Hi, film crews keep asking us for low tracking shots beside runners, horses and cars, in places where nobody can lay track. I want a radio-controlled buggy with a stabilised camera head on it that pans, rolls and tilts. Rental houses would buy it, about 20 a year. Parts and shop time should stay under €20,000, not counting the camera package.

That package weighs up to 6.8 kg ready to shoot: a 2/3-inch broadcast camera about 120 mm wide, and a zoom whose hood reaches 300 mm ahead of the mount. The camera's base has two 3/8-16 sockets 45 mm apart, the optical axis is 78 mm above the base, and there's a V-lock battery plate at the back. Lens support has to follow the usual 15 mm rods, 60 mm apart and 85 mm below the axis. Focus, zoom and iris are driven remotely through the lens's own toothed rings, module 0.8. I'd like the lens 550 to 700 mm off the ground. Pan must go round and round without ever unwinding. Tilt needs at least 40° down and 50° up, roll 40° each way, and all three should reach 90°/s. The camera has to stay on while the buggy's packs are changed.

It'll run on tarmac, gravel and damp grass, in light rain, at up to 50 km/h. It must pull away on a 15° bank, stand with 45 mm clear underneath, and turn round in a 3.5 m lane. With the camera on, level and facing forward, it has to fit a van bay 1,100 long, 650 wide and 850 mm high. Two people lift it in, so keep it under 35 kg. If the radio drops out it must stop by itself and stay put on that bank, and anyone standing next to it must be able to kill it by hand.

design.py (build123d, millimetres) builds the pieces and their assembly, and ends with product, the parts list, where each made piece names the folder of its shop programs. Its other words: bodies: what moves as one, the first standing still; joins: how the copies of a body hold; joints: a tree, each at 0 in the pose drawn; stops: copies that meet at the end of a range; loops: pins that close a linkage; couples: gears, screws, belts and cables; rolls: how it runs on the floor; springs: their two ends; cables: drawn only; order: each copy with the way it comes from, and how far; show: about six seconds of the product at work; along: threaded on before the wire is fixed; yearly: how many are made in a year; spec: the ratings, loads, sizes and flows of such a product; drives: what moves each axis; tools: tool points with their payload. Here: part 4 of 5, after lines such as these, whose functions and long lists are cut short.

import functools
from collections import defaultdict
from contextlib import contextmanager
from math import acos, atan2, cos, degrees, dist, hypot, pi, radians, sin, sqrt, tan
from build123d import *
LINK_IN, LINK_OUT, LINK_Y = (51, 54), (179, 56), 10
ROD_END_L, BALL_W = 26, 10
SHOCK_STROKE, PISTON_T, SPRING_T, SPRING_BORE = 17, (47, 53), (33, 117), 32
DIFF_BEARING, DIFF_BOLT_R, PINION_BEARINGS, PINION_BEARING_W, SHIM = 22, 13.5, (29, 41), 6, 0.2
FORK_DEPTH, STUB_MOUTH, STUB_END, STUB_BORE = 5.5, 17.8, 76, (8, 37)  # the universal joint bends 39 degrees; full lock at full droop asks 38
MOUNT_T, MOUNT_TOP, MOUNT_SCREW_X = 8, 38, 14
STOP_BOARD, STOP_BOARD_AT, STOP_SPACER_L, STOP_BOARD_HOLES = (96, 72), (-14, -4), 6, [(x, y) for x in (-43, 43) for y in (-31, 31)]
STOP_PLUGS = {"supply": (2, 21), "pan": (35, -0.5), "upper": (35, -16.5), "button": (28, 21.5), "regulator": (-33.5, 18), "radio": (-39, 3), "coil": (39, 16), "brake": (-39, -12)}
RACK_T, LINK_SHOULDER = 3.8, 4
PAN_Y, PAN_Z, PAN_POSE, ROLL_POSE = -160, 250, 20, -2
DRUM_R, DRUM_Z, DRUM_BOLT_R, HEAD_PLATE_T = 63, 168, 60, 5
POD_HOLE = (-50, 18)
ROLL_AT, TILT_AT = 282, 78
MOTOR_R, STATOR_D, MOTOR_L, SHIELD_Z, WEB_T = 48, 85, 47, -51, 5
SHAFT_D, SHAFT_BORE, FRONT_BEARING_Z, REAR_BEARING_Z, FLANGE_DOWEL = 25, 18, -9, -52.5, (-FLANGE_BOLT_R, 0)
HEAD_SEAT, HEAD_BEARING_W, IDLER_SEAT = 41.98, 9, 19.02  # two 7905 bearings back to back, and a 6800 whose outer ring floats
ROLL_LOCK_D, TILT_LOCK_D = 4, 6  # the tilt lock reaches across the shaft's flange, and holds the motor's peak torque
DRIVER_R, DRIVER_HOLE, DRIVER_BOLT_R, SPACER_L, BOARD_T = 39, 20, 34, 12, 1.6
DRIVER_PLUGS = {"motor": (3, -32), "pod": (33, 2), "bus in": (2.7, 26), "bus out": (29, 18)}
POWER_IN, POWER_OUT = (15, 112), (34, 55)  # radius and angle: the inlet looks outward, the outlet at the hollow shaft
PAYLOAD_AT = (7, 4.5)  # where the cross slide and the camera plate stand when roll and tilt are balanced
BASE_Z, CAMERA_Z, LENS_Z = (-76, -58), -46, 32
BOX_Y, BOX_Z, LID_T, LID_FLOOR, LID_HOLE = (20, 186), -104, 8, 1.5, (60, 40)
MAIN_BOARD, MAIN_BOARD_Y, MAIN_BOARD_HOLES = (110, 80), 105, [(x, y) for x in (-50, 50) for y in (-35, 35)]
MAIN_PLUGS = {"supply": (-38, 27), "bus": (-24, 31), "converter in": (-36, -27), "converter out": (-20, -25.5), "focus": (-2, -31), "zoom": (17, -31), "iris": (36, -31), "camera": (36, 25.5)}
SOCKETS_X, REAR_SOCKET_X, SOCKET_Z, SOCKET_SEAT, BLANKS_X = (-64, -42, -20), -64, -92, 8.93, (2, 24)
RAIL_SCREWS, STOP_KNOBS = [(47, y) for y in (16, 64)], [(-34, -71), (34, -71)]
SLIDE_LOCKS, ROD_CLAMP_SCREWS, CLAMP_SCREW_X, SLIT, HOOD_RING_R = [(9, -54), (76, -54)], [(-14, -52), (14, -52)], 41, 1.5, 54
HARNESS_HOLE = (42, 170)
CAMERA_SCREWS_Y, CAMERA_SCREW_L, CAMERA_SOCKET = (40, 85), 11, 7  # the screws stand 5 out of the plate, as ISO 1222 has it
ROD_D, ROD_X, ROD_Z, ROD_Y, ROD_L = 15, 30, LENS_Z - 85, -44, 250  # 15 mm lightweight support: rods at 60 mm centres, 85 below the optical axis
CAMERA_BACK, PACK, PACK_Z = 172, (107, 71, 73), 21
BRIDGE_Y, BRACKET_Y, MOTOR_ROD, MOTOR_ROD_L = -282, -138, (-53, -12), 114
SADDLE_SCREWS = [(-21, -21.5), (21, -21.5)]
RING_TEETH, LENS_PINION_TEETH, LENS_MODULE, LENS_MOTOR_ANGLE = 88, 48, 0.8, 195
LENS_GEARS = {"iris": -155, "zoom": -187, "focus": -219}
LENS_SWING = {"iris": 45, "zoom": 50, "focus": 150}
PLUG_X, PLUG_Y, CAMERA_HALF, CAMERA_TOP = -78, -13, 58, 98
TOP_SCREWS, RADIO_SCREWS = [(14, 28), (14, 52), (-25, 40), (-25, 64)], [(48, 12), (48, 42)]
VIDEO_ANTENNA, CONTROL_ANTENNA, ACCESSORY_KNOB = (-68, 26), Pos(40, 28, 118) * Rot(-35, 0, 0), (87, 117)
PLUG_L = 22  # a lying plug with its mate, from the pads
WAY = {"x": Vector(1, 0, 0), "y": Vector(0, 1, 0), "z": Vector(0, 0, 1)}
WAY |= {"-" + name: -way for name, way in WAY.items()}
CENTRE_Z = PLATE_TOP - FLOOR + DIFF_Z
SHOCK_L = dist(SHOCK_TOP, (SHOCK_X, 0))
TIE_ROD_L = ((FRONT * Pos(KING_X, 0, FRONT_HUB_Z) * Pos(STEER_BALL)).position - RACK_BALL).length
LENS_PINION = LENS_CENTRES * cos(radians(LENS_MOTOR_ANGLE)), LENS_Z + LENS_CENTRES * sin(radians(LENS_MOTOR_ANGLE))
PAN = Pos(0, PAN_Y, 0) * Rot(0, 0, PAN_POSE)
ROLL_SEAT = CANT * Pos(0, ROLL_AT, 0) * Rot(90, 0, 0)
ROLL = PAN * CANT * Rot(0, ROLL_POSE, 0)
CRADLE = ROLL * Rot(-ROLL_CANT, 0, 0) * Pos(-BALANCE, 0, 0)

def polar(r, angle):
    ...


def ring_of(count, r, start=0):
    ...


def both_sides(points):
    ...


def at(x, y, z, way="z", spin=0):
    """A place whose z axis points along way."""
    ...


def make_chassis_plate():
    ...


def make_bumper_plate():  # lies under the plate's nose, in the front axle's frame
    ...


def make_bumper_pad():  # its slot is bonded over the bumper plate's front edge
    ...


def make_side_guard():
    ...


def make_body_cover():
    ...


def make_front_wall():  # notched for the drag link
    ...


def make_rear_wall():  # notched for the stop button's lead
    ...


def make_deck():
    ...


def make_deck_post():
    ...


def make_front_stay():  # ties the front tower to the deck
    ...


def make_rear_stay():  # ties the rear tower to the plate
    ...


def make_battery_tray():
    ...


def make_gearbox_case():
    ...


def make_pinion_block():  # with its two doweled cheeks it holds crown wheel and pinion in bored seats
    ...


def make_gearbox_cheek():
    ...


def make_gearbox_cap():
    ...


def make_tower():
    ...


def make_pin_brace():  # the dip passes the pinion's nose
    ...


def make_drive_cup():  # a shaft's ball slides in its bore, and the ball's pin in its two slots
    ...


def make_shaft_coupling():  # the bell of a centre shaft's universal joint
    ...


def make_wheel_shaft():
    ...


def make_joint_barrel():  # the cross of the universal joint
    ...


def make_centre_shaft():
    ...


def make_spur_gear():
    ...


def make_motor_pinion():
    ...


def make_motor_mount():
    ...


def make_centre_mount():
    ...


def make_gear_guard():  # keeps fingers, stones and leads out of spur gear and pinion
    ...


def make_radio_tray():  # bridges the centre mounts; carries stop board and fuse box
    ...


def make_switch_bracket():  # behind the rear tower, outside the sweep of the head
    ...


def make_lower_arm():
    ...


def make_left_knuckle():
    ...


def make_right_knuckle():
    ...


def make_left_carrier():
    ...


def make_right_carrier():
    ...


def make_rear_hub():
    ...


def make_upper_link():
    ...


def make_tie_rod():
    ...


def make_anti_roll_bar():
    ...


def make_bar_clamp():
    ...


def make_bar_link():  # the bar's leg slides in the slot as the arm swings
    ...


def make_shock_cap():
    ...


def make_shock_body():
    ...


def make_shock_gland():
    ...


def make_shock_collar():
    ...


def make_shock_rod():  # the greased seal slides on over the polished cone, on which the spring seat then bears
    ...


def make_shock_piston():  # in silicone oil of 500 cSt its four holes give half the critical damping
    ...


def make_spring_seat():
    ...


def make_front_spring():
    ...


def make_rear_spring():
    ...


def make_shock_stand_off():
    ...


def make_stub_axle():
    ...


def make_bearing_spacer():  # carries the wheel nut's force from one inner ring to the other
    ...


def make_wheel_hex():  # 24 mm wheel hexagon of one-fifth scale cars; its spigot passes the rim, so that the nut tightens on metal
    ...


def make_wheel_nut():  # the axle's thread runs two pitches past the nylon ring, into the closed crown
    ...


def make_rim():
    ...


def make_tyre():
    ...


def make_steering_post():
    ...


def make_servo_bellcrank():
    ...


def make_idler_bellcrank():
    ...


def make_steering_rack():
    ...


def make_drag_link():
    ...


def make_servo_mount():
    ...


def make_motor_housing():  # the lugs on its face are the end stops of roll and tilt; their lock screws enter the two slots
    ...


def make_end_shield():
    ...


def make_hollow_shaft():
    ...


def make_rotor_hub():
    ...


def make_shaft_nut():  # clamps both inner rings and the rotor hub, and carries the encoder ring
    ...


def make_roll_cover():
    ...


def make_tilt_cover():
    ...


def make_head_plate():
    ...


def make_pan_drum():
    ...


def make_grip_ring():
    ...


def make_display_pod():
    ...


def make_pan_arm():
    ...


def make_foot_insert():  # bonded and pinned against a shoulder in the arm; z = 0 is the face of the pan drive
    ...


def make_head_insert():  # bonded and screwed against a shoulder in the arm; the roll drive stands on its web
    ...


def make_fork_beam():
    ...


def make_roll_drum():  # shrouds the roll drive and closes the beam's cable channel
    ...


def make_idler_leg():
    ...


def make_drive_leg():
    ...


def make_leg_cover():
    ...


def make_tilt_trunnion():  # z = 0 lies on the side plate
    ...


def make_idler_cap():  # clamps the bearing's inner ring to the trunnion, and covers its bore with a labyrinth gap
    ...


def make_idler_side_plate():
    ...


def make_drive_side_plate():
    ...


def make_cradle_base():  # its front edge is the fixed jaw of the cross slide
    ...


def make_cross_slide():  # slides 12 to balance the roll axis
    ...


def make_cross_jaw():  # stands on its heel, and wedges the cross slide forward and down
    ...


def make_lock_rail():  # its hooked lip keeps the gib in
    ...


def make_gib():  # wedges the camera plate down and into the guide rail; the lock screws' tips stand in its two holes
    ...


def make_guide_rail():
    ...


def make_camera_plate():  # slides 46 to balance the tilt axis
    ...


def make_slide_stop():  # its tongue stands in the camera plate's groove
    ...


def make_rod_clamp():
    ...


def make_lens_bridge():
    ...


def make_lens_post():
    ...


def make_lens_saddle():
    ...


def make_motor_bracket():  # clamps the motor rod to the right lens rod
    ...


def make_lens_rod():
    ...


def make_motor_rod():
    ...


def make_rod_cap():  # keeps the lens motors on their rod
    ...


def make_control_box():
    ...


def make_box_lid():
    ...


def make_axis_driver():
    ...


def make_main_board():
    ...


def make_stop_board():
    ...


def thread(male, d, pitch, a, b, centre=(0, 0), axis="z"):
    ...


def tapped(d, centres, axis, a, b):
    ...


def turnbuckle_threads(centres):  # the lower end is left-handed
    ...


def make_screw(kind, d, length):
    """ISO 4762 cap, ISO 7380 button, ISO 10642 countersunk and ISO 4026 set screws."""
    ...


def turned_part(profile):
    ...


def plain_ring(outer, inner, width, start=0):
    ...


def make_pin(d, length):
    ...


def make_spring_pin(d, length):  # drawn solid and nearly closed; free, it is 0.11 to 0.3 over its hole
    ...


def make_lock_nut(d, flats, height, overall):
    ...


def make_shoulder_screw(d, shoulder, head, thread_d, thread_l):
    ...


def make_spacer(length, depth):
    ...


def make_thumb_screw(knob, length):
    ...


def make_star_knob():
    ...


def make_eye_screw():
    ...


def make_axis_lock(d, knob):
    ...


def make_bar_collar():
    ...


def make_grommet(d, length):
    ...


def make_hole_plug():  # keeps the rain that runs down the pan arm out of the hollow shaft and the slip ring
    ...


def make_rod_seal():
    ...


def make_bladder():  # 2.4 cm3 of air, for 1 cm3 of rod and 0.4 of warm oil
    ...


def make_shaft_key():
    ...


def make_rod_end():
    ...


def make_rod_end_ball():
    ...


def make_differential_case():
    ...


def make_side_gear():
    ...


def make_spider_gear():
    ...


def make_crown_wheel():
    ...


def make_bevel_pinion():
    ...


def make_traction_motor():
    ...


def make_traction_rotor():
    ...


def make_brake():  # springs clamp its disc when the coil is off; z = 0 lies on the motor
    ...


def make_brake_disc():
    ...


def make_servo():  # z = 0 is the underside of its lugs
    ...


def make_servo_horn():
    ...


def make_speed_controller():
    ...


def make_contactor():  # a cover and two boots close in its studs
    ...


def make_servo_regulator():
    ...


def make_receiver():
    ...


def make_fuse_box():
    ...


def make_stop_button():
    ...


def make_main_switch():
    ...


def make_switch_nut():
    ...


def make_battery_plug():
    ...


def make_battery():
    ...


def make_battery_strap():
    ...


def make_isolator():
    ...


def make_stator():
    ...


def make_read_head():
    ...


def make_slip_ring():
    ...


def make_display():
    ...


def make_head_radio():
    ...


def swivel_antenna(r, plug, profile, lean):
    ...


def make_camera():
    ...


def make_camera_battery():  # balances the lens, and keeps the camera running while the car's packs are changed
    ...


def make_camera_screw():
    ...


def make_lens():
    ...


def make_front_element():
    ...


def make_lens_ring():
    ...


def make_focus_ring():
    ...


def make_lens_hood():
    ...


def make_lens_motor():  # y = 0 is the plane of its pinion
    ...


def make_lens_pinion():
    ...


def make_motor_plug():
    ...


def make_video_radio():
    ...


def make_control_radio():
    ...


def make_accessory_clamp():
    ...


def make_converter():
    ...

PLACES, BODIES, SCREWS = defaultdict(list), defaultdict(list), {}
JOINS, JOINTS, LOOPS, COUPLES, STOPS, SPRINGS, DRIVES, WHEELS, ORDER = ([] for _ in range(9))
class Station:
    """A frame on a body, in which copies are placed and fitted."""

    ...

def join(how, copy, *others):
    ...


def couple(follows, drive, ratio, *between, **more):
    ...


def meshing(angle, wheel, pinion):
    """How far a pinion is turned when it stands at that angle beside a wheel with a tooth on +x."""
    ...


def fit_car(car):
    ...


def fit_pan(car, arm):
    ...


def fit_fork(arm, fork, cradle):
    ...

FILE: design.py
def fit_lens(cradle, camera):
    axis = cradle.sub(Pos(0, 0, LENS_Z))
    rings = {name: axis.sub(at(0, y, 0, "-y"), name) for name, y in LENS_GEARS.items()}
    barrel = axis.place("Lens")
    gears = {name: ring.place("Focus ring" if name == "focus" else "Lens ring") for name, ring in rings.items()}
    axis.step([barrel, axis.place("Front element"), *gears.values()], "-y")
    join("press", camera, barrel)  # the B4 bayonet with its locking ring
    axis.put("Lens hood", way="-y", clamp=barrel)
    for name, ring in rings.items():
        ring.joint(cradle, range=[-LENS_SWING[name], LENS_SWING[name]])
    return gears


def fit_lens_motors(cradle, gears):
    slant = degrees(atan2(MOTOR_ROD[1] - ROD_Z, MOTOR_ROD[0] + ROD_X))
    clamp = cradle.sub(at(-ROD_X, BRACKET_Y + 6, ROD_Z, "-y", slant))
    bracket = clamp.put("Motor bracket")
    rod = cradle.put("Motor rod", at(MOTOR_ROD[0], BRACKET_Y + 6, MOTOR_ROD[1], "-y"), "-y", clamp=bracket)
    clamp.screws("Cap", 3, 20, [(-11, 6), (dist(MOTOR_ROD, (-ROD_X, ROD_Z)) + 11, 6)], "y", 11)
    for name, y in LENS_GEARS.items():
        motor = cradle.sub(Pos(0, y, 0))
        pinion = motor.sub(at(LENS_PINION[0], 0, LENS_PINION[1], "-y", meshing(LENS_MOTOR_ANGLE, RING_TEETH, LENS_PINION_TEETH)), f"{name} pinion")
        unit = [motor.place("Lens motor"), pinion.place("Lens pinion")]
        motor.step(unit, "-y", 120)
        join("clamp", rod, unit[0])
        motor.put("Motor plug", at(PLUG_X, PLUG_Y, -20, "-z"), "-z", press=unit[0])  # a push-pull latch
        pinion.joint(cradle)
        couple(pinion.body, name, -RING_TEETH / LENS_PINION_TEETH, unit[1], gears[name])
        DRIVES.append({"joint": name, "by": unit, "rated": 0.45, "peak": 0.75, "speed": 180})
    cradle.put("Rod cap", at(MOTOR_ROD[0], BRACKET_Y + 6 - MOTOR_ROD_L, MOTOR_ROD[1], "-y"), "-y", glue=rod)
    return bracket


def fit_payload(cradle):
    with cradle.group("payload", "-y", 320):
        cradle.put("Camera plate")
        camera = cradle.put("Camera")
        cradle.each("Camera screw", [(0, y) for y in CAMERA_SCREWS_Y], "-z", BASE_Z[1] + 6, 25)
        cradle.put("Camera battery", way="x", travel=120, snap=camera)
        gears = fit_lens(cradle, camera)
        holder, bridge = cradle.sub(Pos(0, ROD_Y, 0)), cradle.sub(Pos(0, BRIDGE_Y + 7, 0))
        clamp = holder.put("Rod clamp", way="-z")
        holder.screws("Cap", 4, 25, ROD_CLAMP_SCREWS, "-y", -16)
        with cradle.group("lens motors", (cos(radians(LENS_MOTOR_ANGLE)), 0, sin(radians(LENS_MOTOR_ANGLE)))):
            bracket = fit_lens_motors(cradle, gears)
        with cradle.group("lens support", "-z"):
            bar, post = bridge.put("Lens bridge"), cradle.sub(Pos(0, BRIDGE_Y, 0))
            post.put("Lens post", way="-z")
            post.put("Lens saddle")
            post.screws("Button", 3, 5, SADDLE_SCREWS, "-y", -6)
            post.screws("Sunk", 4, 12, [(0, 0)], "z", LENS_Z - HOOD_RING_R - 1)
            post.each("Post lock", [(0, ROD_Z)], "-y", -10, 10)
        for s in (-1, 1):
            rod = cradle.put("Lens rod", at(s * ROD_X, ROD_Y, ROD_Z, "-y"), "-y", 300)
            cradle.put("Rod plug", at(s * ROD_X, ROD_Y - ROD_L, ROD_Z, "-y"), "-y", press=rod)
            join("clamp", rod, clamp, bar, *([bracket] if s < 0 else []))
        holder.screws("Cap", 3, 20, [(-CLAMP_SCREW_X, -8)], "-z", ROD_Z - 11)
        holder.each("Eye screw", [(CLAMP_SCREW_X, -8)], "-z", ROD_Z - 11, 21)
        bridge.screws("Cap", 3, 20, both_sides([(CLAMP_SCREW_X, -8)]), "-z", ROD_Z - 11)
        radio = cradle.put("Video radio", way="-x")
        cradle.screws("Sunk", 4, 25, RADIO_SCREWS, "-x", -CAMERA_HALF - 18)
        cradle.put("Video antenna", Pos(*VIDEO_ANTENNA, 60), press=radio)  # both antennas have snap-on coaxial plugs
        radio = cradle.put("Control radio")
        cradle.screws("Sunk", 4, 16, TOP_SCREWS[:2], "z", CAMERA_TOP + 12)
        cradle.sub(CONTROL_ANTENNA).put("Control antenna", press=radio)
        cradle.put("Accessory clamp")
        cradle.screws("Sunk", 4, 12, TOP_SCREWS[2:], "z", CAMERA_TOP + 6)
        cradle.each("Star knob", [ACCESSORY_KNOB], "-x", -32, 15)


def fit_slide_stop(cradle):
    cradle.put("Slide stop", way="-z", travel=70)
    cradle.each("Stop knob", STOP_KNOBS, "-y", -12, 15)
    cradle.steer((0, -14, 0), (0, 0, -60))


# ================================================================ Cables

CABLES, RED, DARK, BLUE = [], "red rubber", "black rubber", "#3f6fa8 rubber"


def cable(d, finish, *runs):
    """A cable along runs of (station, point, point, ...)."""
    bodies, points = zip(*[(station.body, Vector(station.point(*point))) for station, *row in runs for point in row])
    chords = [(b - a).normalized() for a, b in zip(points, points[1:])]
    ways = [(a + b).normalized() for a, b in zip([chords[0], *chords], [*chords, chords[-1]])]
    CABLES.append({"d": d, "finish": finish, "through": [[body, list(point), [round(v, 4) for v in way]] for body, point, way in zip(bodies, points, ways)]})


def wire_car(car):
    top = CENTRE_Z + MOUNT_TOP + 3 + STOP_SPACER_L + BOARD_T

    def plug(name, way, d):
        """From a lying plug's pads to the back of its mate."""
        pads = Vector(*STOP_PLUGS[name], top + d / 2) + Vector(STOP_BOARD_AT)
        return tuple(pads), tuple(pads + WAY[way] * PLUG_L)

    for s in (1, -1):
        cable(5.5, RED, (car, (s * 72, 112, 120), (s * 65, 115, 138), (s * 50, 118, 146), (s * 42, 118, 146)))
        cable(5.5, DARK, (car, (s * 72, 136, 120), (s * 65, 133, 138), (s * 50, 130, 146), (s * 42, 130, 146)))
    cable(8.5, RED, (car, (10, 88, 148), (20, 66, 148), (42, 42, 139), (59, 21, 121)))
    cable(8.5, RED, (car, (59, -5, 115), (57, -24, 115), (52, -48, 112), (46, -64, 99)))
    cable(8.5, DARK, (car, (22, 88, 148), (36, 66, 148), (66, 36, 141), (78, 0, 129), (76, -40, 115), (72, -64, 99)))
    for y, d in ((-66, 6.5), (-57, 6.5), (-48, 6.5), (-41, 2.5)):
        cable(d, DARK, (car, (35, y, 88), (21, y - 5, 96), (8, y - 21, 116), (-4, y - 36, 122), (-16.4, y - 44, 118.5)))
    cable(7, RED, (car, *plug("supply", "y", 7), (-12, 88, top + 3.5)))
    cable(5, DARK, (car, *plug("button", "y", 5), (24, 58, 137), (31, 78, 134), (31, 124, 134), (31, 170, 134), (31, 190, 132.5), (39, 222, 133), (62, 265, 140), (75, 298, 145), (68, 319, 142), (45, 328, 137), (17.4, 328, 135)))
    cable(2.5, DARK, (car, (2.6, 326, 135), (-9.6, 326, 135)))
    cable(2.5, DARK, (car, *plug("coil", "x", 2.5), (62, 9, 135), (71, 9, 122), (73, 10, 107)))
    cable(2.5, DARK, (car, *plug("brake", "-x", 2.5), (-84, -26, 134), (-80, -50, 122), (-62, -82, 121), (-64, -112, 122), (-58.2, -128, 118.8)))
    cable(3, RED, (car, *plug("regulator", "-x", 3), (-86, 8, 132), (-91, -14, 112), (-82, -36, 92), (-79, -42, 77)))
    cable(3, RED, (car, (-70, -38, 77), (-70, -33, 89), (-70, -21, 94), (-70, -9, 90), (-70, -4, 79)))
    cable(2.5, DARK, (car, *plug("radio", "-x", 2.5), (-84, -1, 130), (-81, 3, 104), (-78, 6, 79)))
    cable(2.5, DARK, (car, (-60, 20, 79), (-54, 19, 104), (-30, 18, 120), (10, 18, 120), (32, 12, 123), (39, -2, 112), (39, -6, 94), (40, -13, 84)))
    cable(2.5, DARK, (car, (-60, 0, 79), (-61, -8, 106), (-62, -28, 121), (-52, -50, 129), (-10, -54, 130), (22, -72, 124), (30, -94, 111), (30, -110, 107)))
    return [(car, *plug("pan", "x", 5), (59, -11, 141), (65.5, -27, 141), (65.5, -50, 141)), (car, *plug("upper", "x", 5), (54.7, -25.3, 141), (59.5, -37, 141), (59.5, -50, 141))]


def wire_head(car, arm, fork, cradle, pan_feed, upper_feed):  # above the slip ring, one harness of two 1.5 mm2 cores and a CAN pair
    pan, roll, tilt = car.sub(Pos(0, PAN_Y, PAN_Z)), arm.sub(ROLL_SEAT * Rot(0, 0, 180)), fork.sub(at(TILT_AT, 0, 0, "-x"))
    board = SHIELD_Z - SPACER_L
    plug = lambda name: (-DRIVER_PLUGS[name][0], DRIVER_PLUGS[name][1], board - BOARD_T)
    inlet = lambda r, z=board - BOARD_T - 3: (*polar(r, 180 - POWER_IN[1]), z)
    outlet = lambda r, z=board - BOARD_T - 3: (*polar(r, 180 - POWER_OUT[1]), z)
    into_plug = inlet(POWER_IN[0] + PLUG_L), inlet(POWER_IN[0])
    into_shaft = outlet(POWER_OUT[0]), outlet(POWER_OUT[0] - PLUG_L), outlet(0.7, -62.4), outlet(-4, -51), (0, 0, -22)
    cable(5, DARK, pan_feed, (car, (56, -76, 142), (36, -98, 147)), (pan, inlet(51, -88), inlet(48, -74), *into_plug))
    cable(5, DARK, upper_feed, (car, (44, -76, 141), (14, -112, 139), (4, -143, 141), (0.5, -156, 151), (0, PAN_Y, DRUM_Z - 4)))
    cable(2.5, DARK, (pan, plug("bus in"), (2, 32, -74), (12, 39, -82), (12, 36, -93), (8, 22, -99), (5, 8, -95), (4, 4, DRUM_Z - PAN_Z - 4)))
    cable(5, DARK, (arm, (0, 0, DRUM_Z + 46), (0, 0, 260), (0, 18, 281), (0, 75, 293), (0, 150, 319), (0, 205, 354), (-4, 247, 402), (-14, 277, 466), (-23, 293, 535)), (roll, (23, 72, -61), inlet(54, -66), *into_plug))
    cable(5, DARK, (roll, *into_shaft), (fork, (-4, 282, 0), (1, 269.5, 0), (14, 264.5, 0), (50, 264.5, 0), (80, 267, 0), (103, 267, 0), (116, 262, 0), (120, 250, 4), (123, 236, 7.5), (123, 200, 7.5), (123, 150, 7.5),
                                        (119, 90, 7.5), (117.5, 66, 7.5), (122, 54, 7.5), (132, 49, 9), (141, 43, 13)), (tilt, *into_plug))
    x, y, z = main_plug("supply", 5)
    cable(5, DARK, (tilt, *into_shaft), (cradle, (95, -3, 0), (83, 2, 0), (78, 14, 0), (77.5, 32, 0), (74, 60, -10), (73, 100, -40), (62, 138, -55), (48, 162, -60), (*HARNESS_HOLE, -74), (x + 1, 166, -84), (x, y + PLUG_L, z), (x, y, z)))
    for drive in (pan, roll, tilt):
        for y in (-35, -32, -29):
            cable(2, RED, (drive, (2, y, -43), (2, y, -53), (-DRIVER_PLUGS["motor"][0], y, board)))
    cable(2.5, DARK, (pan, plug("pod"), (-38, 7, -72), (-48, 16, -66), (*POD_HOLE, -54), (-51, 15, -41), (-54, 5, -32.5), (-64, 0, -31), (-76, 3, -31), (-81, 13, -27)))
    cable(2, DARK, (pan, (-84, 13, -14), (-85, 4, -9), (-86, -8, -7), (-86, -17, -7)))
    cable(1.5, DARK, (pan, (-91, 13, -14), (-90, 6, -7), (-92, 1, 2), (-99, 0, 5)))


def main_plug(name, d=0):
    """Where a lead ends on the main board; d is the diameter of one that lies flat."""
    return -MAIN_PLUGS[name][0], MAIN_BOARD_Y + MAIN_PLUGS[name][1], BASE_Z[0] - 8 - BOARD_T - 0.7 * d


def wire_cradle(cradle, payload):
    loops = {"iris": [(-76, -176, -92), (-72, -185, -119), (-70, -171, -140), (-70, -141, -140), (-68, -74, -111)],
             "zoom": [(-76, -201, -90), (-73, -198, -112), (-68, -184, -129), (-62, -155, -128), (-50, -74, -108)],
             "focus": [(-76, -237, -90), (-70, -241, -114), (-60, -220, -127), (-52, -191, -126), (-28, -74, -106)]}
    for (name, y), x in zip(LENS_GEARS.items(), SOCKETS_X):
        cable(5, "#2b3140 rubber", (payload, (PLUG_X, y + PLUG_Y, -61), *loops[name]), (cradle, (x, -24, SOCKET_Z - 2), (x, BOX_Y[0] - 22, SOCKET_Z)))
        a, b = (Vector(point) for point in loops[name][2:4])
        ORDER.append({"put": [payload.place("Marker sleeve", Plane((a + b) / 2 - WAY["z"] * 1.5, z_dir=b - a).location)], "in_place": "threaded"})
        inside = main_plug(name)
        cable(3, DARK, (cradle, (x, BOX_Y[0] + 3, SOCKET_Z), (x + 4, 42, -95), (inside[0] - 4, inside[1] - 9, -96), inside))
    x, y, z = main_plug("camera", 3)
    cable(3, DARK, (cradle, (x, y, z), (x, y + PLUG_L, z), (x - 8, 163, -89), (REAR_SOCKET_X + 6, 172, -91), (REAR_SOCKET_X, BOX_Y[1] - 3, SOCKET_Z)))
    cable(4.5, BLUE, (cradle, (REAR_SOCKET_X, BOX_Y[1] + 22, SOCKET_Z), (-62, 236, -84), (-61, 244, -48), (-61, 236, -20), (-61, 226, -8), (-61, 208, 6), (-60, 194, 15)), (payload, (-61, 172, 18), (-50, CAMERA_BACK - 11, 18)))
    ORDER.append({"put": [cradle.place("Marker sleeve", Plane((-61, 217.3, -0.6), z_dir=(0, -18, 14)).location)], "in_place": "threaded"})
    x, y, z = main_plug("converter in", 4)
    cable(4, DARK, (cradle, (x, y, z), (x + 2, y - PLUG_L, z), (52, 45, -96), (61, 42, -111), (53, 28, -125), (24, 28, -141), (-4, 30, -158), (-18, 30, -156), (-29, 30, -136), (-25, 35, -123), (-24, 43, -120)))
    x, y, z = main_plug("converter out", 4)
    cable(4, BLUE, (cradle, (x, y, z), (x + 1, y - PLUG_L, z), (32, 41, -90), (51, 37, -97), (58, 37, -111), (48, 36, -126), (16, 36, -134), (-2, 35, -151), (-15, 34, -144), (-14, 36, -132), (-12, 43, -127)))
    cable(1.5, DARK, (payload, (*VIDEO_ANTENNA, 40), (*VIDEO_ANTENNA, 53)))
    cable(3.5, DARK, (payload, (-68, 62, 6), (-70, 80, 2), (-66, 98, 0), (-60.5, 112, 0)))
    cable(3.5, "#8f97ad rubber", (payload, (31, -171, 21), (44, -173, 11), (47, -186, -6), (42, -216, -24), (42, -228, -41), (42, -214, -55), (44, -188, -56), (50, -168, -62), (56, -156, -78),
                                  (56, -135, -89), (56, -96, -90), (56, -66, -58), (52, -54, -22), (46, -39, -7)))


CAR, ARM, FORK, TILT = Station(Location(), "chassis"), Station(PAN, "pan arm"), Station(ROLL, "roll fork"), Station(CRADLE, "cradle")
PAYLOAD = TILT.sub(Pos(*PAYLOAD_AT, 0))
fit_car(CAR)
fit_pan(CAR, ARM)
fit_fork(ARM, FORK, TILT)
fit_payload(PAYLOAD)
fit_slide_stop(TILT)

wire_head(CAR, ARM, FORK, TILT, *wire_car(CAR))
wire_cradle(TILT, PAYLOAD)

ALUMINIUM, STRONG_ALUMINIUM, SHAFT_STEEL, STAINLESS, NYLON = "aluminium 6061-T6", "aluminium 7075-T6", "alloy steel 42CrMo4", "stainless steel 303", "PA12"
BLACK, GREY, SHOCK_GREY, CARBON, BLACK_PLASTIC = "#1b1e22 anodised aluminium", "#5f645e anodised aluminium", "#9a9684 anodised aluminium", "#1d2327 paint", "#1e2124 plastic"
DIFFERENTIAL, BEVEL_SET = "sealed oil-filled bevel differential gearbox, 34 mm", "hardened bevel gearbox set 43:13, module 1.25"
TRACTION_MOTOR, SERVO = "sealed sensored brushless motor 49 x 85 with rear shaft, 960 rpm/V, 25 V 2400 W", "sealed steering servo 35 kg cm 7.4 V with servo-saver horn"
BRAKE = "spring-applied brake 56 x 20, 0.9 N m, released by 24 V 7 W"
TORQUE_MOTOR, SLIP_RING = "frameless torque motor 85 x 23, 24 V, 2.5 N m at 4 A, 8 N m peak at 13 A", "capsule slip ring 16 mm, 24 ways of 2 A"
HEAD_BEARING, IDLER_BEARING = "sealed angular-contact ball bearing 7905, 25 degrees, 25 x 42 x 9", "sealed deep-groove ball bearing 6800-2RS, 10 x 19 x 5"
WHEEL_BEARING, DIFFERENTIAL_BEARING, PINION_BEARING = (f"sealed deep-groove ball bearing {size}" for size in ("6902-2RS, 15 x 28 x 7", "6802-2RS, 15 x 24 x 5", "6900-2RS, 10 x 22 x 6"))
ZOOM_LENS, LENS_MOTOR = "2/3 inch broadcast zoom lens, B4 mount, geared rings", "lens servo motor 24 V 10 W with encoder and 15 mm rod clamp"
BRIGHT_SCREWS = {f"Button screw {size}" for size in ("M3x5", "M3x14", "M4x16", "M4x25", "M4x35", "M5x45")}
STANDARDS = {"Cap": "ISO4762", "Button": "ISO7380", "Sunk": "ISO10642", "Set": "ISO4026"}


def made(folder, material, finish, **more):
    return {"folder": folder, "material": material, "finish": finish, **more}


def bought(name, grams=None, finish=None, **more):
    return {key: value for key, value in {"bought": name, "grams": grams, "finish": finish, **more}.items() if value}


def copies(name, piece):
    return [place * piece for place in PLACES[name]]


if __name__ == "__main__":
    assembly = Compound(children=[
        *copies("Chassis plate", make_chassis_plate()),  # Chassis plate
        *copies("Side guard", make_side_guard()),  # Side guard
        *copies("Body cover", make_body_cover()),  # Body cover
        *copies("Front wall", make_front_wall()),  # Front wall
        *copies("Rear wall", make_rear_wall()),  # Rear wall
        *copies("Deck", make_deck()),  # Deck
        *copies("Deck post", make_deck_post()),  # Deck post
        *copies("Front stay", make_front_stay()),  # Front stay
        *copies("Rear stay", make_rear_stay()),  # Rear stay
        *copies("Bumper plate", make_bumper_plate()),  # Bumper plate
        *copies("Bumper pad", make_bumper_pad()),  # Bumper pad
        *copies("Battery tray", make_battery_tray()),  # Battery tray
        *copies("Gearbox case", make_gearbox_case()),  # Gearbox case
        *copies("Pinion block", make_pinion_block()),  # Pinion block
        *copies("Gearbox cheek", make_gearbox_cheek()),  # Gearbox cheek
        *copies("Gearbox cap", make_gearbox_cap()),  # Gearbox cap
        *copies("Tower", make_tower()),  # Tower
        *copies("Pin brace", make_pin_brace()),  # Pin brace
        *copies("Drive cup", make_drive_cup()),  # Drive cup
        *copies("Shaft coupling", make_shaft_coupling()),  # Shaft coupling
        *copies("Wheel shaft", make_wheel_shaft()),  # Wheel shaft
        *copies("Joint barrel", make_joint_barrel()),  # Joint barrel
        *copies("Centre shaft", make_centre_shaft()),  # Centre shaft
        *copies("Spur gear", make_spur_gear()),  # Spur gear
        *copies("Motor pinion", make_motor_pinion()),  # Motor pinion
        *copies("Motor mount", make_motor_mount()),  # Motor mount
        *copies("Centre mount", make_centre_mount()),  # Centre mount
        *copies("Gear guard", make_gear_guard()),  # Gear guard
        *copies("Radio tray", make_radio_tray()),  # Radio tray
        *copies("Switch bracket", make_switch_bracket()),  # Switch bracket
        *copies("Lower arm", make_lower_arm()),  # Lower arm
        *copies("Left knuckle", make_left_knuckle()),  # Left knuckle
        *copies("Right knuckle", make_right_knuckle()),  # Right knuckle
        *copies("Left carrier", make_left_carrier()),  # Left carrier
        *copies("Right carrier", make_right_carrier()),  # Right carrier
        *copies("Rear hub", make_rear_hub()),  # Rear hub
        *copies("Upper link", make_upper_link()),  # Upper link
        *copies("Tie rod", make_tie_rod()),  # Tie rod
        *copies("Anti-roll bar", make_anti_roll_bar()),  # Anti-roll bar
        *copies("Bar clamp", make_bar_clamp()),  # Bar clamp
        *copies("Bar link", make_bar_link()),  # Bar link
        *copies("Shock cap", make_shock_cap()),  # Shock cap
        *copies("Shock body", make_shock_body()),  # Shock body
        *copies("Shock gland", make_shock_gland()),  # Shock gland
        *copies("Shock collar", make_shock_collar()),  # Shock collar
        *copies("Shock rod", make_shock_rod()),  # Shock rod
        *copies("Shock piston", make_shock_piston()),  # Shock piston
        *copies("Spring seat", make_spring_seat()),  # Spring seat
        *copies("Front spring", make_front_spring()),  # Front spring
        *copies("Rear spring", make_rear_spring()),  # Rear spring
        *copies("Shock stand-off", make_shock_stand_off()),  # Shock stand-off
        *copies("Stub axle", make_stub_axle()),  # Stub axle
        *copies("Bearing spacer", make_bearing_spacer()),  # Bearing spacer
        *copies("Wheel hex", make_wheel_hex()),  # Wheel hex
        *copies("Wheel nut", make_wheel_nut()),  # Wheel nut
        *copies("Rim", make_rim()),  # Rim
        *copies("Tyre", make_tyre()),  # Tyre
        *copies("Steering post", make_steering_post()),  # Steering post
        *copies("Servo bellcrank", make_servo_bellcrank()),  # Servo bellcrank
        *copies("Idler bellcrank", make_idler_bellcrank()),  # Idler bellcrank
        *copies("Steering rack", make_steering_rack()),  # Steering rack
        *copies("Drag link", make_drag_link()),  # Drag link
        *copies("Servo mount", make_servo_mount()),  # Servo mount
        *copies("Motor housing", make_motor_housing()),  # Motor housing
        *copies("End shield", make_end_shield()),  # End shield
        *copies("Hollow shaft", make_hollow_shaft()),  # Hollow shaft
        *copies("Rotor hub", make_rotor_hub()),  # Rotor hub
        *copies("Shaft nut", make_shaft_nut()),  # Shaft nut
        *copies("Roll cover", make_roll_cover()),  # Roll cover
        *copies("Tilt cover", make_tilt_cover()),  # Tilt cover
        *copies("Head plate", make_head_plate()),  # Head plate
        *copies("Pan drum", make_pan_drum()),  # Pan drum
        *copies("Grip ring", make_grip_ring()),  # Grip ring
        *copies("Display pod", make_display_pod()),  # Display pod
        *copies("Pan arm", make_pan_arm()),  # Pan arm
        *copies("Foot insert", make_foot_insert()),  # Foot insert
        *copies("Head insert", make_head_insert()),  # Head insert
        *copies("Fork beam", make_fork_beam()),  # Fork beam
        *copies("Roll drum", make_roll_drum()),  # Roll drum
        *copies("Idler leg", make_idler_leg()),  # Idler leg
        *copies("Drive leg", make_drive_leg()),  # Drive leg
        *copies("Leg cover", make_leg_cover()),  # Leg cover
        *copies("Tilt trunnion", make_tilt_trunnion()),  # Tilt trunnion
        *copies("Idler cap", make_idler_cap()),  # Idler cap
        *copies("Idler side plate", make_idler_side_plate()),  # Idler side plate
        *copies("Drive side plate", make_drive_side_plate()),  # Drive side plate
        *copies("Cradle base", make_cradle_base()),  # Cradle base
        *copies("Cross slide", make_cross_slide()),  # Cross slide
        *copies("Cross jaw", make_cross_jaw()),  # Cross jaw
        *copies("Lock rail", make_lock_rail()),  # Lock rail
        *copies("Gib", make_gib()),  # Gib
        *copies("Guide rail", make_guide_rail()),  # Guide rail
        *copies("Camera plate", make_camera_plate()),  # Camera plate
        *copies("Slide stop", make_slide_stop()),  # Slide stop
        *copies("Rod clamp", make_rod_clamp()),  # Rod clamp
        *copies("Lens bridge", make_lens_bridge()),  # Lens bridge
        *copies("Lens post", make_lens_post()),  # Lens post
        *copies("Lens saddle", make_lens_saddle()),  # Lens saddle
        *copies("Motor bracket", make_motor_bracket()),  # Motor bracket
        *copies("Lens rod", make_lens_rod()),  # Lens rod
        *copies("Motor rod", make_motor_rod()),  # Motor rod
        *copies("Rod cap", make_rod_cap()),  # Rod cap
        *copies("Control box", make_control_box()),  # Control box
        *copies("Box lid", make_box_lid()),  # Box lid
        *copies("Axis driver", make_axis_driver()),  # Axis driver
        *copies("Main board", make_main_board()),  # Main board
        *copies("Stop board", make_stop_board()),  # Stop board
        *copies("Lock nut M4", make_lock_nut(4, 7, 3.2, 5)),  # Lock nut M4
        *copies("Lock nut M5", make_lock_nut(5, 8, 4.7, 6.2)),  # Lock nut M5
        *copies("Washer M5", plain_ring(10, 5.3, 1)),  # Washer M5
        *copies("Differential shim", plain_ring(17.8, 15.1, SHIM)),  # Differential shim
        *copies("Pinion shim", plain_ring(13, 10.1, SHIM)),  # Pinion shim
        *copies("Preload shim", plain_ring(29, 25.1, SHIM)),  # Preload shim
        *copies("Bar collar", make_bar_collar()),  # Bar collar
        *copies("Hinge pin", make_pin(6, 90)),  # Hinge pin
        *copies("Dowel", make_pin(4, 10)),  # Dowel
        *copies("Stop pin", make_pin(8, 20)),  # Stop pin
        *copies("Drive pin", make_pin(3.02, 20)),  # Drive pin
        *copies("Hub pin", make_spring_pin(3, 16)),  # Hub pin
        *copies("Insert pin", make_spring_pin(3, 8)),  # Insert pin
        *copies("Hex pin", make_spring_pin(4, 22)),  # Hex pin
        *copies("Pivot screw", make_shoulder_screw(6, 12, 10, 5, 9)),  # Pivot screw
        *copies("Link screw", make_shoulder_screw(5, LINK_SHOULDER, 9, 4, 6)),  # Link screw
        *copies("Spacer", make_spacer(SPACER_L, 7)),  # Spacer
        *copies("Short spacer", make_spacer(STOP_SPACER_L, 5)),  # Short spacer
        *copies("Stop knob", make_thumb_screw(16, 12)),  # Stop knob
        *copies("Star knob", make_star_knob()),  # Star knob
        *copies("Eye screw", make_eye_screw()),  # Eye screw
        *copies("Slide lock", make_thumb_screw(14, 14)),  # Slide lock
        *copies("Cross lock", make_thumb_screw(12, 14)),  # Cross lock
        *copies("Axis lock", make_axis_lock(ROLL_LOCK_D, 14)),  # Axis lock
        *copies("Tilt axis lock", make_axis_lock(TILT_LOCK_D, 20)),  # Tilt axis lock
        *copies("Post lock", make_thumb_screw(12, 5)),  # Post lock
        *copies("Wheel bearing inner", plain_ring(19.2, 15, 7)),  # Wheel bearing inner
        *copies("Wheel bearing outer", plain_ring(28, 19.6, 7)),  # Wheel bearing outer
        *copies("Differential bearing inner", plain_ring(17.9, 15, 5)),  # Differential bearing inner
        *copies("Differential bearing outer", plain_ring(24, 18.3, 5)),  # Differential bearing outer
        *copies("Pinion bearing inner", plain_ring(13.8, 10, PINION_BEARING_W)),  # Pinion bearing inner
        *copies("Pinion bearing outer", plain_ring(22, 14.2, PINION_BEARING_W)),  # Pinion bearing outer
        *copies("Small bearing inner", turned_part([(5, 0), (6.45, 0), (6.45, 1.6), (8, 1.6), (8, 3.4), (6.45, 3.4), (6.45, 5), (5, 5)])),  # Small bearing inner
        *copies("Small bearing outer", turned_part([(9.5, 0), (6.65, 0), (6.65, 1.5), (8.1, 1.5), (8.1, 3.5), (6.65, 3.5), (6.65, 5), (9.5, 5)])),  # Small bearing outer
        *copies("Head bearing inner", plain_ring(31, SHAFT_D, HEAD_BEARING_W)),  # Head bearing inner
        *copies("Head bearing outer", plain_ring(42, 31.2, HEAD_BEARING_W)),  # Head bearing outer
        *copies("Bump stop", plain_ring(13, 5.9, 9)),  # Bump stop
        *copies("Buffer", plain_ring(12, 7.9, 4.5)),  # Buffer
        *copies("Bladder", make_bladder()),  # Bladder
        *copies("Large grommet", make_grommet(17, 5)),  # Large grommet
        *copies("Grommet", make_grommet(17, 2)),  # Grommet
        *copies("Lid grommet", make_grommet(17, LID_FLOOR)),  # Lid grommet
        *copies("Small grommet", make_grommet(9, 5)),  # Small grommet
        *copies("Hole plug", make_hole_plug()),  # Hole plug
        *copies("Rod plug", turned_part([(0, -8), (6.2, -8), (6.8, -6), (6.8, -4.5), (6.2, -4.5), (6.8, -2.5), (6.8, 0), (7.5, 0), (7, 1), (5, 1), (4.5, 0.4), (0, 0.4)])),  # Rod plug
        *copies("Rod seal", make_rod_seal()),  # Rod seal
        *copies("Shaft key", make_shaft_key()),  # Shaft key
        *copies("Rod end", make_rod_end()),  # Rod end
        *copies("Rod end ball", make_rod_end_ball()),  # Rod end ball
        *copies("Left-hand rod end", make_rod_end()),  # Left-hand rod end
        *copies("Left-hand rod end ball", make_rod_end_ball()),  # Left-hand rod end ball
        *copies("Differential case", make_differential_case()),  # Differential case
        *copies("Side gear", make_side_gear()),  # Side gear
        *copies("Cross pin", make_pin(4, 28)),  # Cross pin
        *copies("Spider gear", make_spider_gear()),  # Spider gear
        *copies("Crown wheel", make_crown_wheel()),  # Crown wheel
        *copies("Bevel pinion", make_bevel_pinion()),  # Bevel pinion
        *copies("Traction motor", make_traction_motor()),  # Traction motor
        *copies("Traction rotor", make_traction_rotor()),  # Traction rotor
        *copies("Brake", make_brake()),  # Brake
        *copies("Brake disc", make_brake_disc()),  # Brake disc
        *copies("Servo", make_servo()),  # Servo
        *copies("Servo horn", make_servo_horn()),  # Servo horn
        *copies("Speed controller", make_speed_controller()),  # Speed controller
        *copies("Contactor", make_contactor()),  # Contactor
        *copies("Servo regulator", make_servo_regulator()),  # Servo regulator
        *copies("Receiver", make_receiver()),  # Receiver
        *copies("Main switch", make_main_switch()),  # Main switch
        *copies("Stop button", make_stop_button()),  # Stop button
        *copies("Switch nut", make_switch_nut()),  # Switch nut
        *copies("Fuse box", make_fuse_box()),  # Fuse box
        *copies("Battery plug", make_battery_plug()),  # Battery plug
        *copies("Battery", make_battery()),  # Battery
        *copies("Battery strap", make_battery_strap()),  # Battery strap
        *copies("Isolator", make_isolator()),  # Isolator
        *copies("Stator", make_stator()),  # Stator
        *copies("Rotor", plain_ring(52, 38, 25, -39)),  # Rotor
        *copies("Encoder ring", plain_ring(49, 30, 2, -59)),  # Encoder ring
        *copies("Read head", make_read_head()),  # Read head
        *copies("Slip ring rotor", turned_part([(0, 20.1), (3.97, 20.1), (3.97, 46), (0, 46)])),  # Slip ring rotor
        *copies("Drive bush", plain_ring(SHAFT_BORE + 0.6, 7.6, 7, 39)),  # Drive bush
        *copies("Slip ring", make_slip_ring()),  # Slip ring
        *copies("Display", make_display()),  # Display
        *copies("Head radio", make_head_radio()),  # Head radio
        *copies("Blade antenna", swivel_antenna(3.9, 3, [(4.4, 22), (1.2, 66), (0, 66)], Rot(0, -6, 0))),  # Blade antenna
        *copies("Camera", make_camera()),  # Camera
        *copies("Camera battery", make_camera_battery()),  # Camera battery
        *copies("Camera screw", make_camera_screw()),  # Camera screw
        *copies("Lens", make_lens()),  # Lens
        *copies("Front element", make_front_element()),  # Front element
        *copies("Lens ring", make_lens_ring()),  # Lens ring
        *copies("Focus ring", make_focus_ring()),  # Focus ring
        *copies("Lens hood", make_lens_hood()),  # Lens hood
        *copies("Lens motor", make_lens_motor()),  # Lens motor
        *copies("Lens pinion", make_lens_pinion()),  # Lens pinion
        *copies("Motor plug", make_motor_plug()),  # Motor plug
        *copies("Panel socket", turned_part([(3, -2), (0, -2), (0, -3), (4.5, -3), (4.5, 0), (6, 0), (6, 4), (3, 4)])),  # Panel socket
        *copies("Blanking plug", turned_part([(0, -3), (4.5, -3), (4.5, 0), (6, 0), (6, 3, 0.8), (3.5, 3), (3.5, 2), (0, 2)])),  # Blanking plug
        *copies("Box plug", turned_part([(0, -1.5), (3, -1.5), (3, 4), (4.7, 4), (4.7, 16), (3, 22), (0, 22)])),  # Box plug
        *copies("Marker sleeve", plain_ring(7.5, 5, 22, -11)),  # Marker sleeve
        *copies("Video radio", make_video_radio()),  # Video radio
        *copies("Control radio", make_control_radio()),  # Control radio
        *copies("Video antenna", swivel_antenna(3, 7, [(6, 8), (6, 43), (7, 43.5), (7, 46), (4.5, 47), (4.2, 82, 2), (0, 82)], Rot(7, 0, 0))),  # Video antenna
        *copies("Control antenna", turned_part([(0, -4), (3, -4), (3, 0), (4.5, 0), (5, 46, 2), (0, 46)])),  # Control antenna
        *copies("Accessory clamp", make_accessory_clamp()),  # Accessory clamp
        *copies("Converter", make_converter()),  # Converter
        *copies("Button screw M3x5", make_screw("Button", 3, 5)),  # Button screw M3x5
        *copies("Button screw M3x6", make_screw("Button", 3, 6)),  # Button screw M3x6
        *copies("Button screw M3x8", make_screw("Button", 3, 8)),  # Button screw M3x8
        *copies("Button screw M3x10", make_screw("Button", 3, 10)),  # Button screw M3x10
        *copies("Button screw M3x12", make_screw("Button", 3, 12)),  # Button screw M3x12
        *copies("Button screw M3x14", make_screw("Button", 3, 14)),  # Button screw M3x14
        *copies("Button screw M4x10", make_screw("Button", 4, 10)),  # Button screw M4x10
        *copies("Button screw M4x12", make_screw("Button", 4, 12)),  # Button screw M4x12
        *copies("Button screw M4x16", make_screw("Button", 4, 16)),  # Button screw M4x16
        *copies("Button screw M4x20", make_screw("Button", 4, 20)),  # Button screw M4x20
        *copies("Button screw M4x22", make_screw("Button", 4, 22)),  # Button screw M4x22
        *copies("Button screw M4x25", make_screw("Button", 4, 25)),  # Button screw M4x25
        *copies("Button screw M4x30", make_screw("Button", 4, 30)),  # Button screw M4x30
        *copies("Button screw M4x35", make_screw("Button", 4, 35)),  # Button screw M4x35
        *copies("Button screw M5x12", make_screw("Button", 5, 12)),  # Button screw M5x12
        *copies("Button screw M5x20", make_screw("Button", 5, 20)),  # Button screw M5x20
        *copies("Button screw M5x45", make_screw("Button", 5, 45)),  # Button screw M5x45

        *copies("Cap screw M3x10", make_screw("Cap", 3, 10)),  # Cap screw M3x10
        *copies("Cap screw M3x16", make_screw("Cap", 3, 16)),  # Cap screw M3x16
        *copies("Cap screw M3x20", make_screw("Cap", 3, 20)),  # Cap screw M3x20
        *copies("Cap screw M3x25", make_screw("Cap", 3, 25)),  # Cap screw M3x25
        *copies("Cap screw M4x10", make_screw("Cap", 4, 10)),  # Cap screw M4x10
        *copies("Cap screw M4x12", make_screw("Cap", 4, 12)),  # Cap screw M4x12
        *copies("Cap screw M4x20", make_screw("Cap", 4, 20)),  # Cap screw M4x20
        *copies("Cap screw M4x25", make_screw("Cap", 4, 25)),  # Cap screw M4x25
        *copies("Set screw M3x3", make_screw("Set", 3, 3)),  # Set screw M3x3
        *copies("Set screw M4x5", make_screw("Set", 4, 5)),  # Set screw M4x5
        *copies("Sunk screw M3x12", make_screw("Sunk", 3, 12)),  # Sunk screw M3x12
        *copies("Sunk screw M4x10", make_screw("Sunk", 4, 10)),  # Sunk screw M4x10
        *copies("Sunk screw M4x12", make_screw("Sunk", 4, 12)),  # Sunk screw M4x12
        *copies("Sunk screw M4x14", make_screw("Sunk", 4, 14)),  # Sunk screw M4x14
        *copies("Sunk screw M4x16", make_screw("Sunk", 4, 16)),  # Sunk screw M4x16
        *copies("Sunk screw M4x25", make_screw("Sunk", 4, 25)),  # Sunk screw M4x25
        *copies("Sunk screw M5x14", make_screw("Sunk", 5, 14)),  # Sunk screw M5x14
        *copies("Sunk screw M5x16", make_screw("Sunk", 5, 16)),  # Sunk screw M5x16
        *copies("Sunk screw M5x20", make_screw("Sunk", 5, 20)),  # Sunk screw M5x20
    ])

product = {
    "name": "Remote camera rover with a three-axis stabilised head",
    "yearly": 20,
    "pieces": {
        "Chassis plate": made("chassis_plate", STRONG_ALUMINIUM, "aluminium"),
        "Side guard": made("side_guard", NYLON, "#4a4f4c plastic"),
        "Body cover": made("body_cover", NYLON, BLACK_PLASTIC),
        "Front wall": made("front_wall", NYLON, BLACK_PLASTIC),
        "Rear wall": made("rear_wall", NYLON, BLACK_PLASTIC),
        "Deck": made("deck", ALUMINIUM, BLACK),
        "Deck post": made("deck_post", ALUMINIUM, BLACK),
        "Front stay": made("front_stay", NYLON, BLACK_PLASTIC),
        "Rear stay": made("rear_stay", NYLON, BLACK_PLASTIC),
        "Bumper plate": made("bumper_plate", STRONG_ALUMINIUM, BLACK),
        "Bumper pad": bought("closed-cell EVA foam pad 400 x 70 x 70, 100 kg/m3, slotted for a 4 mm plate", 190, "black rubber"),
        "Battery tray": made("battery_tray", NYLON, BLACK_PLASTIC),
        "Gearbox case": made("gearbox_case", NYLON, BLACK_PLASTIC),
        "Pinion block": made("pinion_block", ALUMINIUM, "aluminium"),
        "Gearbox cheek": made("gearbox_cheek", ALUMINIUM, "aluminium"),
        "Gearbox cap": made("gearbox_cap", NYLON, BLACK_PLASTIC),
        "Tower": made("tower", STRONG_ALUMINIUM, "#8d9184 paint"),
        "Pin brace": made("pin_brace", STRONG_ALUMINIUM, "#3a3f44 anodised aluminium"),
        "Drive cup": made("drive_cup", SHAFT_STEEL, "blackened steel"),
        "Shaft coupling": made("shaft_coupling", SHAFT_STEEL, "blackened steel"),
        "Wheel shaft": made("wheel_shaft", SHAFT_STEEL, "blackened steel"),
        "Joint barrel": made("joint_barrel", SHAFT_STEEL, "blackened steel"),
        "Centre shaft": made("centre_shaft", SHAFT_STEEL, "blackened steel"),
        "Spur gear": made("spur_gear", SHAFT_STEEL, "steel"),
        "Motor pinion": made("motor_pinion", SHAFT_STEEL, "steel"),
        "Motor mount": made("motor_mount", ALUMINIUM, "aluminium"),
        "Centre mount": made("centre_mount", ALUMINIUM, "aluminium"),
        "Gear guard": made("gear_guard", NYLON, BLACK_PLASTIC),
        "Radio tray": made("radio_tray", STRONG_ALUMINIUM, BLACK),
        "Switch bracket": made("switch_bracket", NYLON, BLACK_PLASTIC),
        "Lower arm": made("lower_arm", STRONG_ALUMINIUM, GREY),
        "Left knuckle": made("left_knuckle", STRONG_ALUMINIUM, BLACK),
        "Right knuckle": made("right_knuckle", STRONG_ALUMINIUM, BLACK),
        "Left carrier": made("left_carrier", STRONG_ALUMINIUM, GREY),
        "Right carrier": made("right_carrier", STRONG_ALUMINIUM, GREY),
        "Rear hub": made("rear_hub", STRONG_ALUMINIUM, BLACK),
        "Upper link": made("upper_link", STAINLESS, "stainless steel", threads=turnbuckle_threads(dist(LINK_IN, LINK_OUT))),
        "Tie rod": made("tie_rod", STAINLESS, "stainless steel", threads=turnbuckle_threads(TIE_ROD_L)),
        "Anti-roll bar": made("anti_roll_bar", "spring steel", "blackened steel", flexible=True),
        "Bar clamp": made("bar_clamp", ALUMINIUM, "#4a4f4c anodised aluminium"),
        "Bar link": made("bar_link", NYLON, "#4a4f4c plastic"),
        "Shock cap": made("shock_cap", ALUMINIUM, SHOCK_GREY, threads=[thread(False, 26, 1, 14, 22)]),
        "Shock body": made("shock_body", ALUMINIUM, SHOCK_GREY, threads=[thread(True, 26, 1, 12, 40), thread(True, 16, 1, 76, 82)]),
        "Shock gland": made("shock_gland", ALUMINIUM, BLACK, threads=[thread(False, 16, 1, 74.5, 80)]),
        "Shock collar": made("shock_collar", ALUMINIUM, BLACK, threads=[thread(False, 26, 1, 25, 36)]),
        "Shock rod": made("shock_rod", STAINLESS, "chrome", threads=[thread(True, 4, 0.7, PISTON_T[0] - 6, PISTON_T[0] + 2), thread(True, 5, 0.8, SHOCK_L - ROD_END_L - 1, SHOCK_L - ROD_END_L + 12)]),
        "Shock piston": made("shock_piston", "acetal (POM)", "white plastic"),
        "Spring seat": made("spring_seat", ALUMINIUM, BLACK),
        "Front spring": made("front_spring", "spring steel", "black paint"),
        "Rear spring": made("rear_spring", "spring steel", "black paint"),
        "Shock stand-off": made("shock_stand_off", STAINLESS, "stainless steel"),
        "Stub axle": made("stub_axle", SHAFT_STEEL, "blackened steel", threads=[thread(True, 12, 1.75, 58, STUB_END)]),
        "Bearing spacer": made("bearing_spacer", STAINLESS, "stainless steel"),
        "Wheel hex": made("wheel_hex", STRONG_ALUMINIUM, BLACK),
        "Wheel nut": bought("self-locking flanged wheel lock nut M12 with nylon insert and closed crown, 24 across flats", 19, BLACK, material=STRONG_ALUMINIUM, threads=[thread(False, 12, 1.75, 0, 10)]),
        "Rim": made("rim", NYLON, "#2f3436 plastic"),
        "Tyre": bought("all-terrain tyre 190 x 75 with foam insert, one-fifth scale", 390, "black rubber", material="rubber NR"),
        "Steering post": made("steering_post", STAINLESS, "stainless steel"),
        "Servo bellcrank": made("servo_bellcrank", ALUMINIUM, BLACK),
        "Idler bellcrank": made("idler_bellcrank", ALUMINIUM, BLACK),
        "Steering rack": made("steering_rack", STRONG_ALUMINIUM, BLACK),
        "Drag link": made("drag_link", STRONG_ALUMINIUM, BLACK),
        "Servo mount": made("servo_mount", NYLON, BLACK_PLASTIC),
        "Motor housing": made("motor_housing", ALUMINIUM, BLACK),
        "End shield": made("end_shield", ALUMINIUM, BLACK),
        "Hollow shaft": made("hollow_shaft", STRONG_ALUMINIUM, BLACK, threads=[thread(True, SHAFT_D, 1, -59, -51)]),
        "Rotor hub": made("rotor_hub", ALUMINIUM, "aluminium"),
        "Shaft nut": made("shaft_nut", STRONG_ALUMINIUM, BLACK, threads=[thread(False, SHAFT_D, 1, -59, -51)]),
        "Roll cover": made("roll_cover", NYLON, BLACK_PLASTIC),
        "Tilt cover": made("tilt_cover", NYLON, BLACK_PLASTIC),
        "Head plate": made("head_plate", ALUMINIUM, BLACK),
        "Pan drum": made("pan_drum", ALUMINIUM, BLACK),
        "Grip ring": made("grip_ring", NYLON, "#8e2420 paint"),
        "Display pod": made("display_pod", NYLON, BLACK_PLASTIC),
        "Pan arm": made("pan_arm", "aluminium A356", CARBON),
        "Foot insert": made("foot_insert", ALUMINIUM, BLACK),
        "Head insert": made("head_insert", ALUMINIUM, BLACK),
        "Fork beam": made("fork_beam", ALUMINIUM, CARBON),
        "Roll drum": made("roll_drum", NYLON, CARBON),
        "Idler leg": made("idler_leg", ALUMINIUM, CARBON),
        "Drive leg": made("drive_leg", ALUMINIUM, CARBON),
        "Leg cover": made("leg_cover", "aluminium 5052-H32", CARBON),
        "Tilt trunnion": made("tilt_trunnion", STRONG_ALUMINIUM, BLACK),
        "Idler cap": made("idler_cap", ALUMINIUM, "#2a2f3a paint"),
        "Idler side plate": made("idler_side_plate", STRONG_ALUMINIUM, BLACK),
        "Drive side plate": made("drive_side_plate", STRONG_ALUMINIUM, BLACK),
        "Cradle base": made("cradle_base", ALUMINIUM, BLACK),
        "Cross slide": made("cross_slide", ALUMINIUM, BLACK),
        "Cross jaw": made("cross_jaw", ALUMINIUM, BLACK),
        "Lock rail": made("lock_rail", ALUMINIUM, BLACK),
        "Gib": made("gib", ALUMINIUM, BLACK),
        "Guide rail": made("guide_rail", ALUMINIUM, BLACK),
        "Camera plate": made("camera_plate", ALUMINIUM, BLACK),
        "Slide stop": made("slide_stop", ALUMINIUM, BLACK),
        "Rod clamp": made("rod_clamp", ALUMINIUM, BLACK),
        "Lens bridge": made("lens_bridge", ALUMINIUM, BLACK),
        "Lens post": made("lens_post", STRONG_ALUMINIUM, "#565b60 paint"),
        "Lens saddle": made("lens_saddle", NYLON, BLACK_PLASTIC),
        "Motor bracket": made("motor_bracket", ALUMINIUM, BLACK),
        "Lens rod": made("lens_rod", ALUMINIUM, BLACK),
        "Motor rod": made("motor_rod", ALUMINIUM, BLACK),
        "Rod cap": made("rod_cap", NYLON, "#e2701c paint"),
        "Control box": made("control_box", ALUMINIUM, BLACK),
        "Box lid": made("box_lid", ALUMINIUM, BLACK),
        "Axis driver": made("axis_driver", "FR4", "green plastic"),
        "Main board": made("main_board", "FR4", "green plastic"),
        "Stop board": made("stop_board", "FR4", "green plastic"),
        "Lock nut M4": bought("ISO10511 M4"),
        "Lock nut M5": bought("ISO7040 M5", finish="stainless steel"),
        "Washer M5": bought("ISO7089 M5", finish="stainless steel"),
        "Differential shim": bought("shim washer 15 x 18 x 0.2", 0.1, "steel", material="steel"),
        "Pinion shim": bought("shim washer 10 x 13 x 0.2", 0.1, "steel", material="steel"),
        "Preload shim": bought("shim washer 25 x 29 x 0.2", 0.3, "steel", material="steel"),
        "Bar collar": bought("set collar 4 x 10 x 5", 2, "stainless steel", material="stainless steel 303", threads=tapped(3, [(0, 2.5)], "y", -5, -2)),
        "Hinge pin": bought("ISO2338 6x90"),
        "Dowel": bought("ISO2338 4x10"),
        "Stop pin": bought("ISO2338 8x20"),
        "Drive pin": bought("oversize dowel pin 3.02 x 20, hardened and ground", 1.1, "steel", material="bearing steel 100Cr6"),
        "Hub pin": bought("coiled spring pin ISO 8748 3 x 16, heavy duty, hardened", 0.7, "blackened steel", material="spring steel"),
        "Insert pin": bought("coiled spring pin ISO 8748 3 x 8, heavy duty, hardened", 0.3, "blackened steel", material="spring steel"),
        "Hex pin": bought("coiled spring pin ISO 8748 4 x 22, heavy duty, hardened", 1.6, "blackened steel", material="spring steel"),
        "Pivot screw": bought("shoulder screw ISO 7379 6 x 12, M5", 6, "steel", material="steel", threads=[thread(True, 5, 0.8, -12, -21)]),
        "Link screw": bought("shoulder screw 5 x 4, M4", 3, "steel", material="steel", threads=[thread(True, 4, 0.7, -LINK_SHOULDER, -LINK_SHOULDER - 6)]),
        "Spacer": bought("hexagon spacer M3 x 12, male and female", 2, "brass", material="brass", threads=[thread(True, 3, 0.5, 0, -6), thread(False, 3, 0.5, SPACER_L, SPACER_L - 7)]),
        "Short spacer": bought("hexagon spacer M3 x 6, male and female", 1.2, "brass", material="brass", threads=[thread(True, 3, 0.5, 0, -6), thread(False, 3, 0.5, STOP_SPACER_L, STOP_SPACER_L - 5)]),
        "Stop knob": bought("knurled thumb screw with hexagon socket M4 x 12, aluminium", 4, "#d8491f paint", threads=[thread(True, 4, 0.7, 0, -12)]),
        "Star knob": bought("star knob screw M4 x 12, aluminium", 4, "#d8491f paint", threads=[thread(True, 4, 0.7, 0, -12)]),
        "Eye screw": bought("thumb screw M3 x 20 with eye head, stainless", 3, "stainless steel", threads=[thread(True, 3, 0.5, 0, -20)]),
        "Slide lock": bought("knurled thumb screw with hexagon socket M4 x 14, stainless", 8, "stainless steel", threads=[thread(True, 4, 0.7, 0, -14)]),
        "Cross lock": bought("knurled thumb screw with hexagon socket M4 x 14, small head, stainless", 6, "stainless steel", threads=[thread(True, 4, 0.7, 0, -14)]),
        "Axis lock": bought("flat knurled thumb screw M4 x 20 with nylon locking patch, stainless", 5, "blackened steel", threads=[thread(True, 4, 0.7, 0, -20)]),
        "Tilt axis lock": bought("flat knurled thumb screw M6 x 20 with nylon locking patch, stainless", 11, "blackened steel", threads=[thread(True, TILT_LOCK_D, 1, 0, -20)]),
        "Post lock": bought("knurled thumb screw with hexagon socket M4 x 5, stainless", 5, "stainless steel", threads=[thread(True, 4, 0.7, 0, -5)]),
        "Wheel bearing inner": bought(WHEEL_BEARING, 6, "steel", material="steel"),
        "Wheel bearing outer": bought(WHEEL_BEARING, 10, "steel", material="steel"),
        "Differential bearing inner": bought(DIFFERENTIAL_BEARING, 3, "steel", material="steel"),
        "Differential bearing outer": bought(DIFFERENTIAL_BEARING, 4.5, "steel", material="steel"),
        "Pinion bearing inner": bought(PINION_BEARING, 3, "steel", material="steel"),
        "Pinion bearing outer": bought(PINION_BEARING, 7, "steel", material="steel"),
        "Small bearing inner": bought(IDLER_BEARING, 2, "steel", material="steel"),
        "Small bearing outer": bought(IDLER_BEARING, 3, "steel", material="steel"),
        "Head bearing inner": bought(HEAD_BEARING, 17, "steel", material="steel"),
        "Head bearing outer": bought(HEAD_BEARING, 26, "steel", material="steel"),
        "Bump stop": bought("rubber bump stop 13 x 6 x 9", 1, "black rubber", material="rubber NBR"),
        "Buffer": bought("rubber sleeve 12 x 8 x 4.5, 90 Shore A", 0.4, "black rubber", material="rubber NBR"),
        "Bladder": bought("deep shock absorber bladder 24 x 11", 1.5, "black rubber", material="rubber NBR"),
        "Large grommet": bought("cable grommet 17 mm", 0.6, "black rubber", material="rubber EPDM"),
        "Grommet": bought("cable grommet 17 mm for a 2 mm wall", 0.4, "black rubber", material="rubber EPDM"),
        "Lid grommet": bought("cable grommet 17 mm for a 1.5 mm wall", 0.4, "black rubber", material="rubber EPDM"),
        "Small grommet": bought("cable grommet 9 mm", 0.2, "black rubber", material="rubber EPDM"),
        "Hole plug": bought("rubber sealing plug for an 8 mm hole", 0.5, "black rubber", material="rubber EPDM"),
        "Rod plug": bought("ribbed end plug for tube 15 x 1", 1, "#565b60 plastic", material="rubber EPDM"),
        "Rod seal": bought("ORING 5.8x2"),
        "Shaft key": bought("parallel key DIN 6885 A 4 x 4 x 16", 2, "steel", material="steel"),
        "Rod end": bought("ball rod end M5 with 4 mm bore", 4, "#33363a plastic", material="PA6-GF30", threads=[thread(False, 5, 0.8, ROD_END_L, ROD_END_L - 16, axis="x")]),
        "Rod end ball": bought("ball rod end M5 with 4 mm bore", 4, "steel", material="steel"),
        "Left-hand rod end": bought("ball rod end M5 left-hand with 4 mm bore", 4, "#33363a plastic", material="PA6-GF30", threads=[thread(False, 5, 0.8, ROD_END_L, ROD_END_L - 16, axis="x") | {"left": True}]),
        "Left-hand rod end ball": bought("ball rod end M5 left-hand with 4 mm bore", 4, "steel", material="steel"),
        "Differential case": bought(DIFFERENTIAL, 85, "blackened steel", threads=tapped(3, ring_of(4, DIFF_BOLT_R, 45), "z", -15, -5)),
        "Side gear": bought(DIFFERENTIAL, 17, "steel", material="steel"),
        "Cross pin": bought(DIFFERENTIAL, 3, "steel", material="steel"),
        "Spider gear": bought(DIFFERENTIAL, 1, "steel", material="steel"),
        "Crown wheel": bought(BEVEL_SET, 105, "steel", material="steel"),
        "Bevel pinion": bought(BEVEL_SET, 20, "steel", material="steel"),
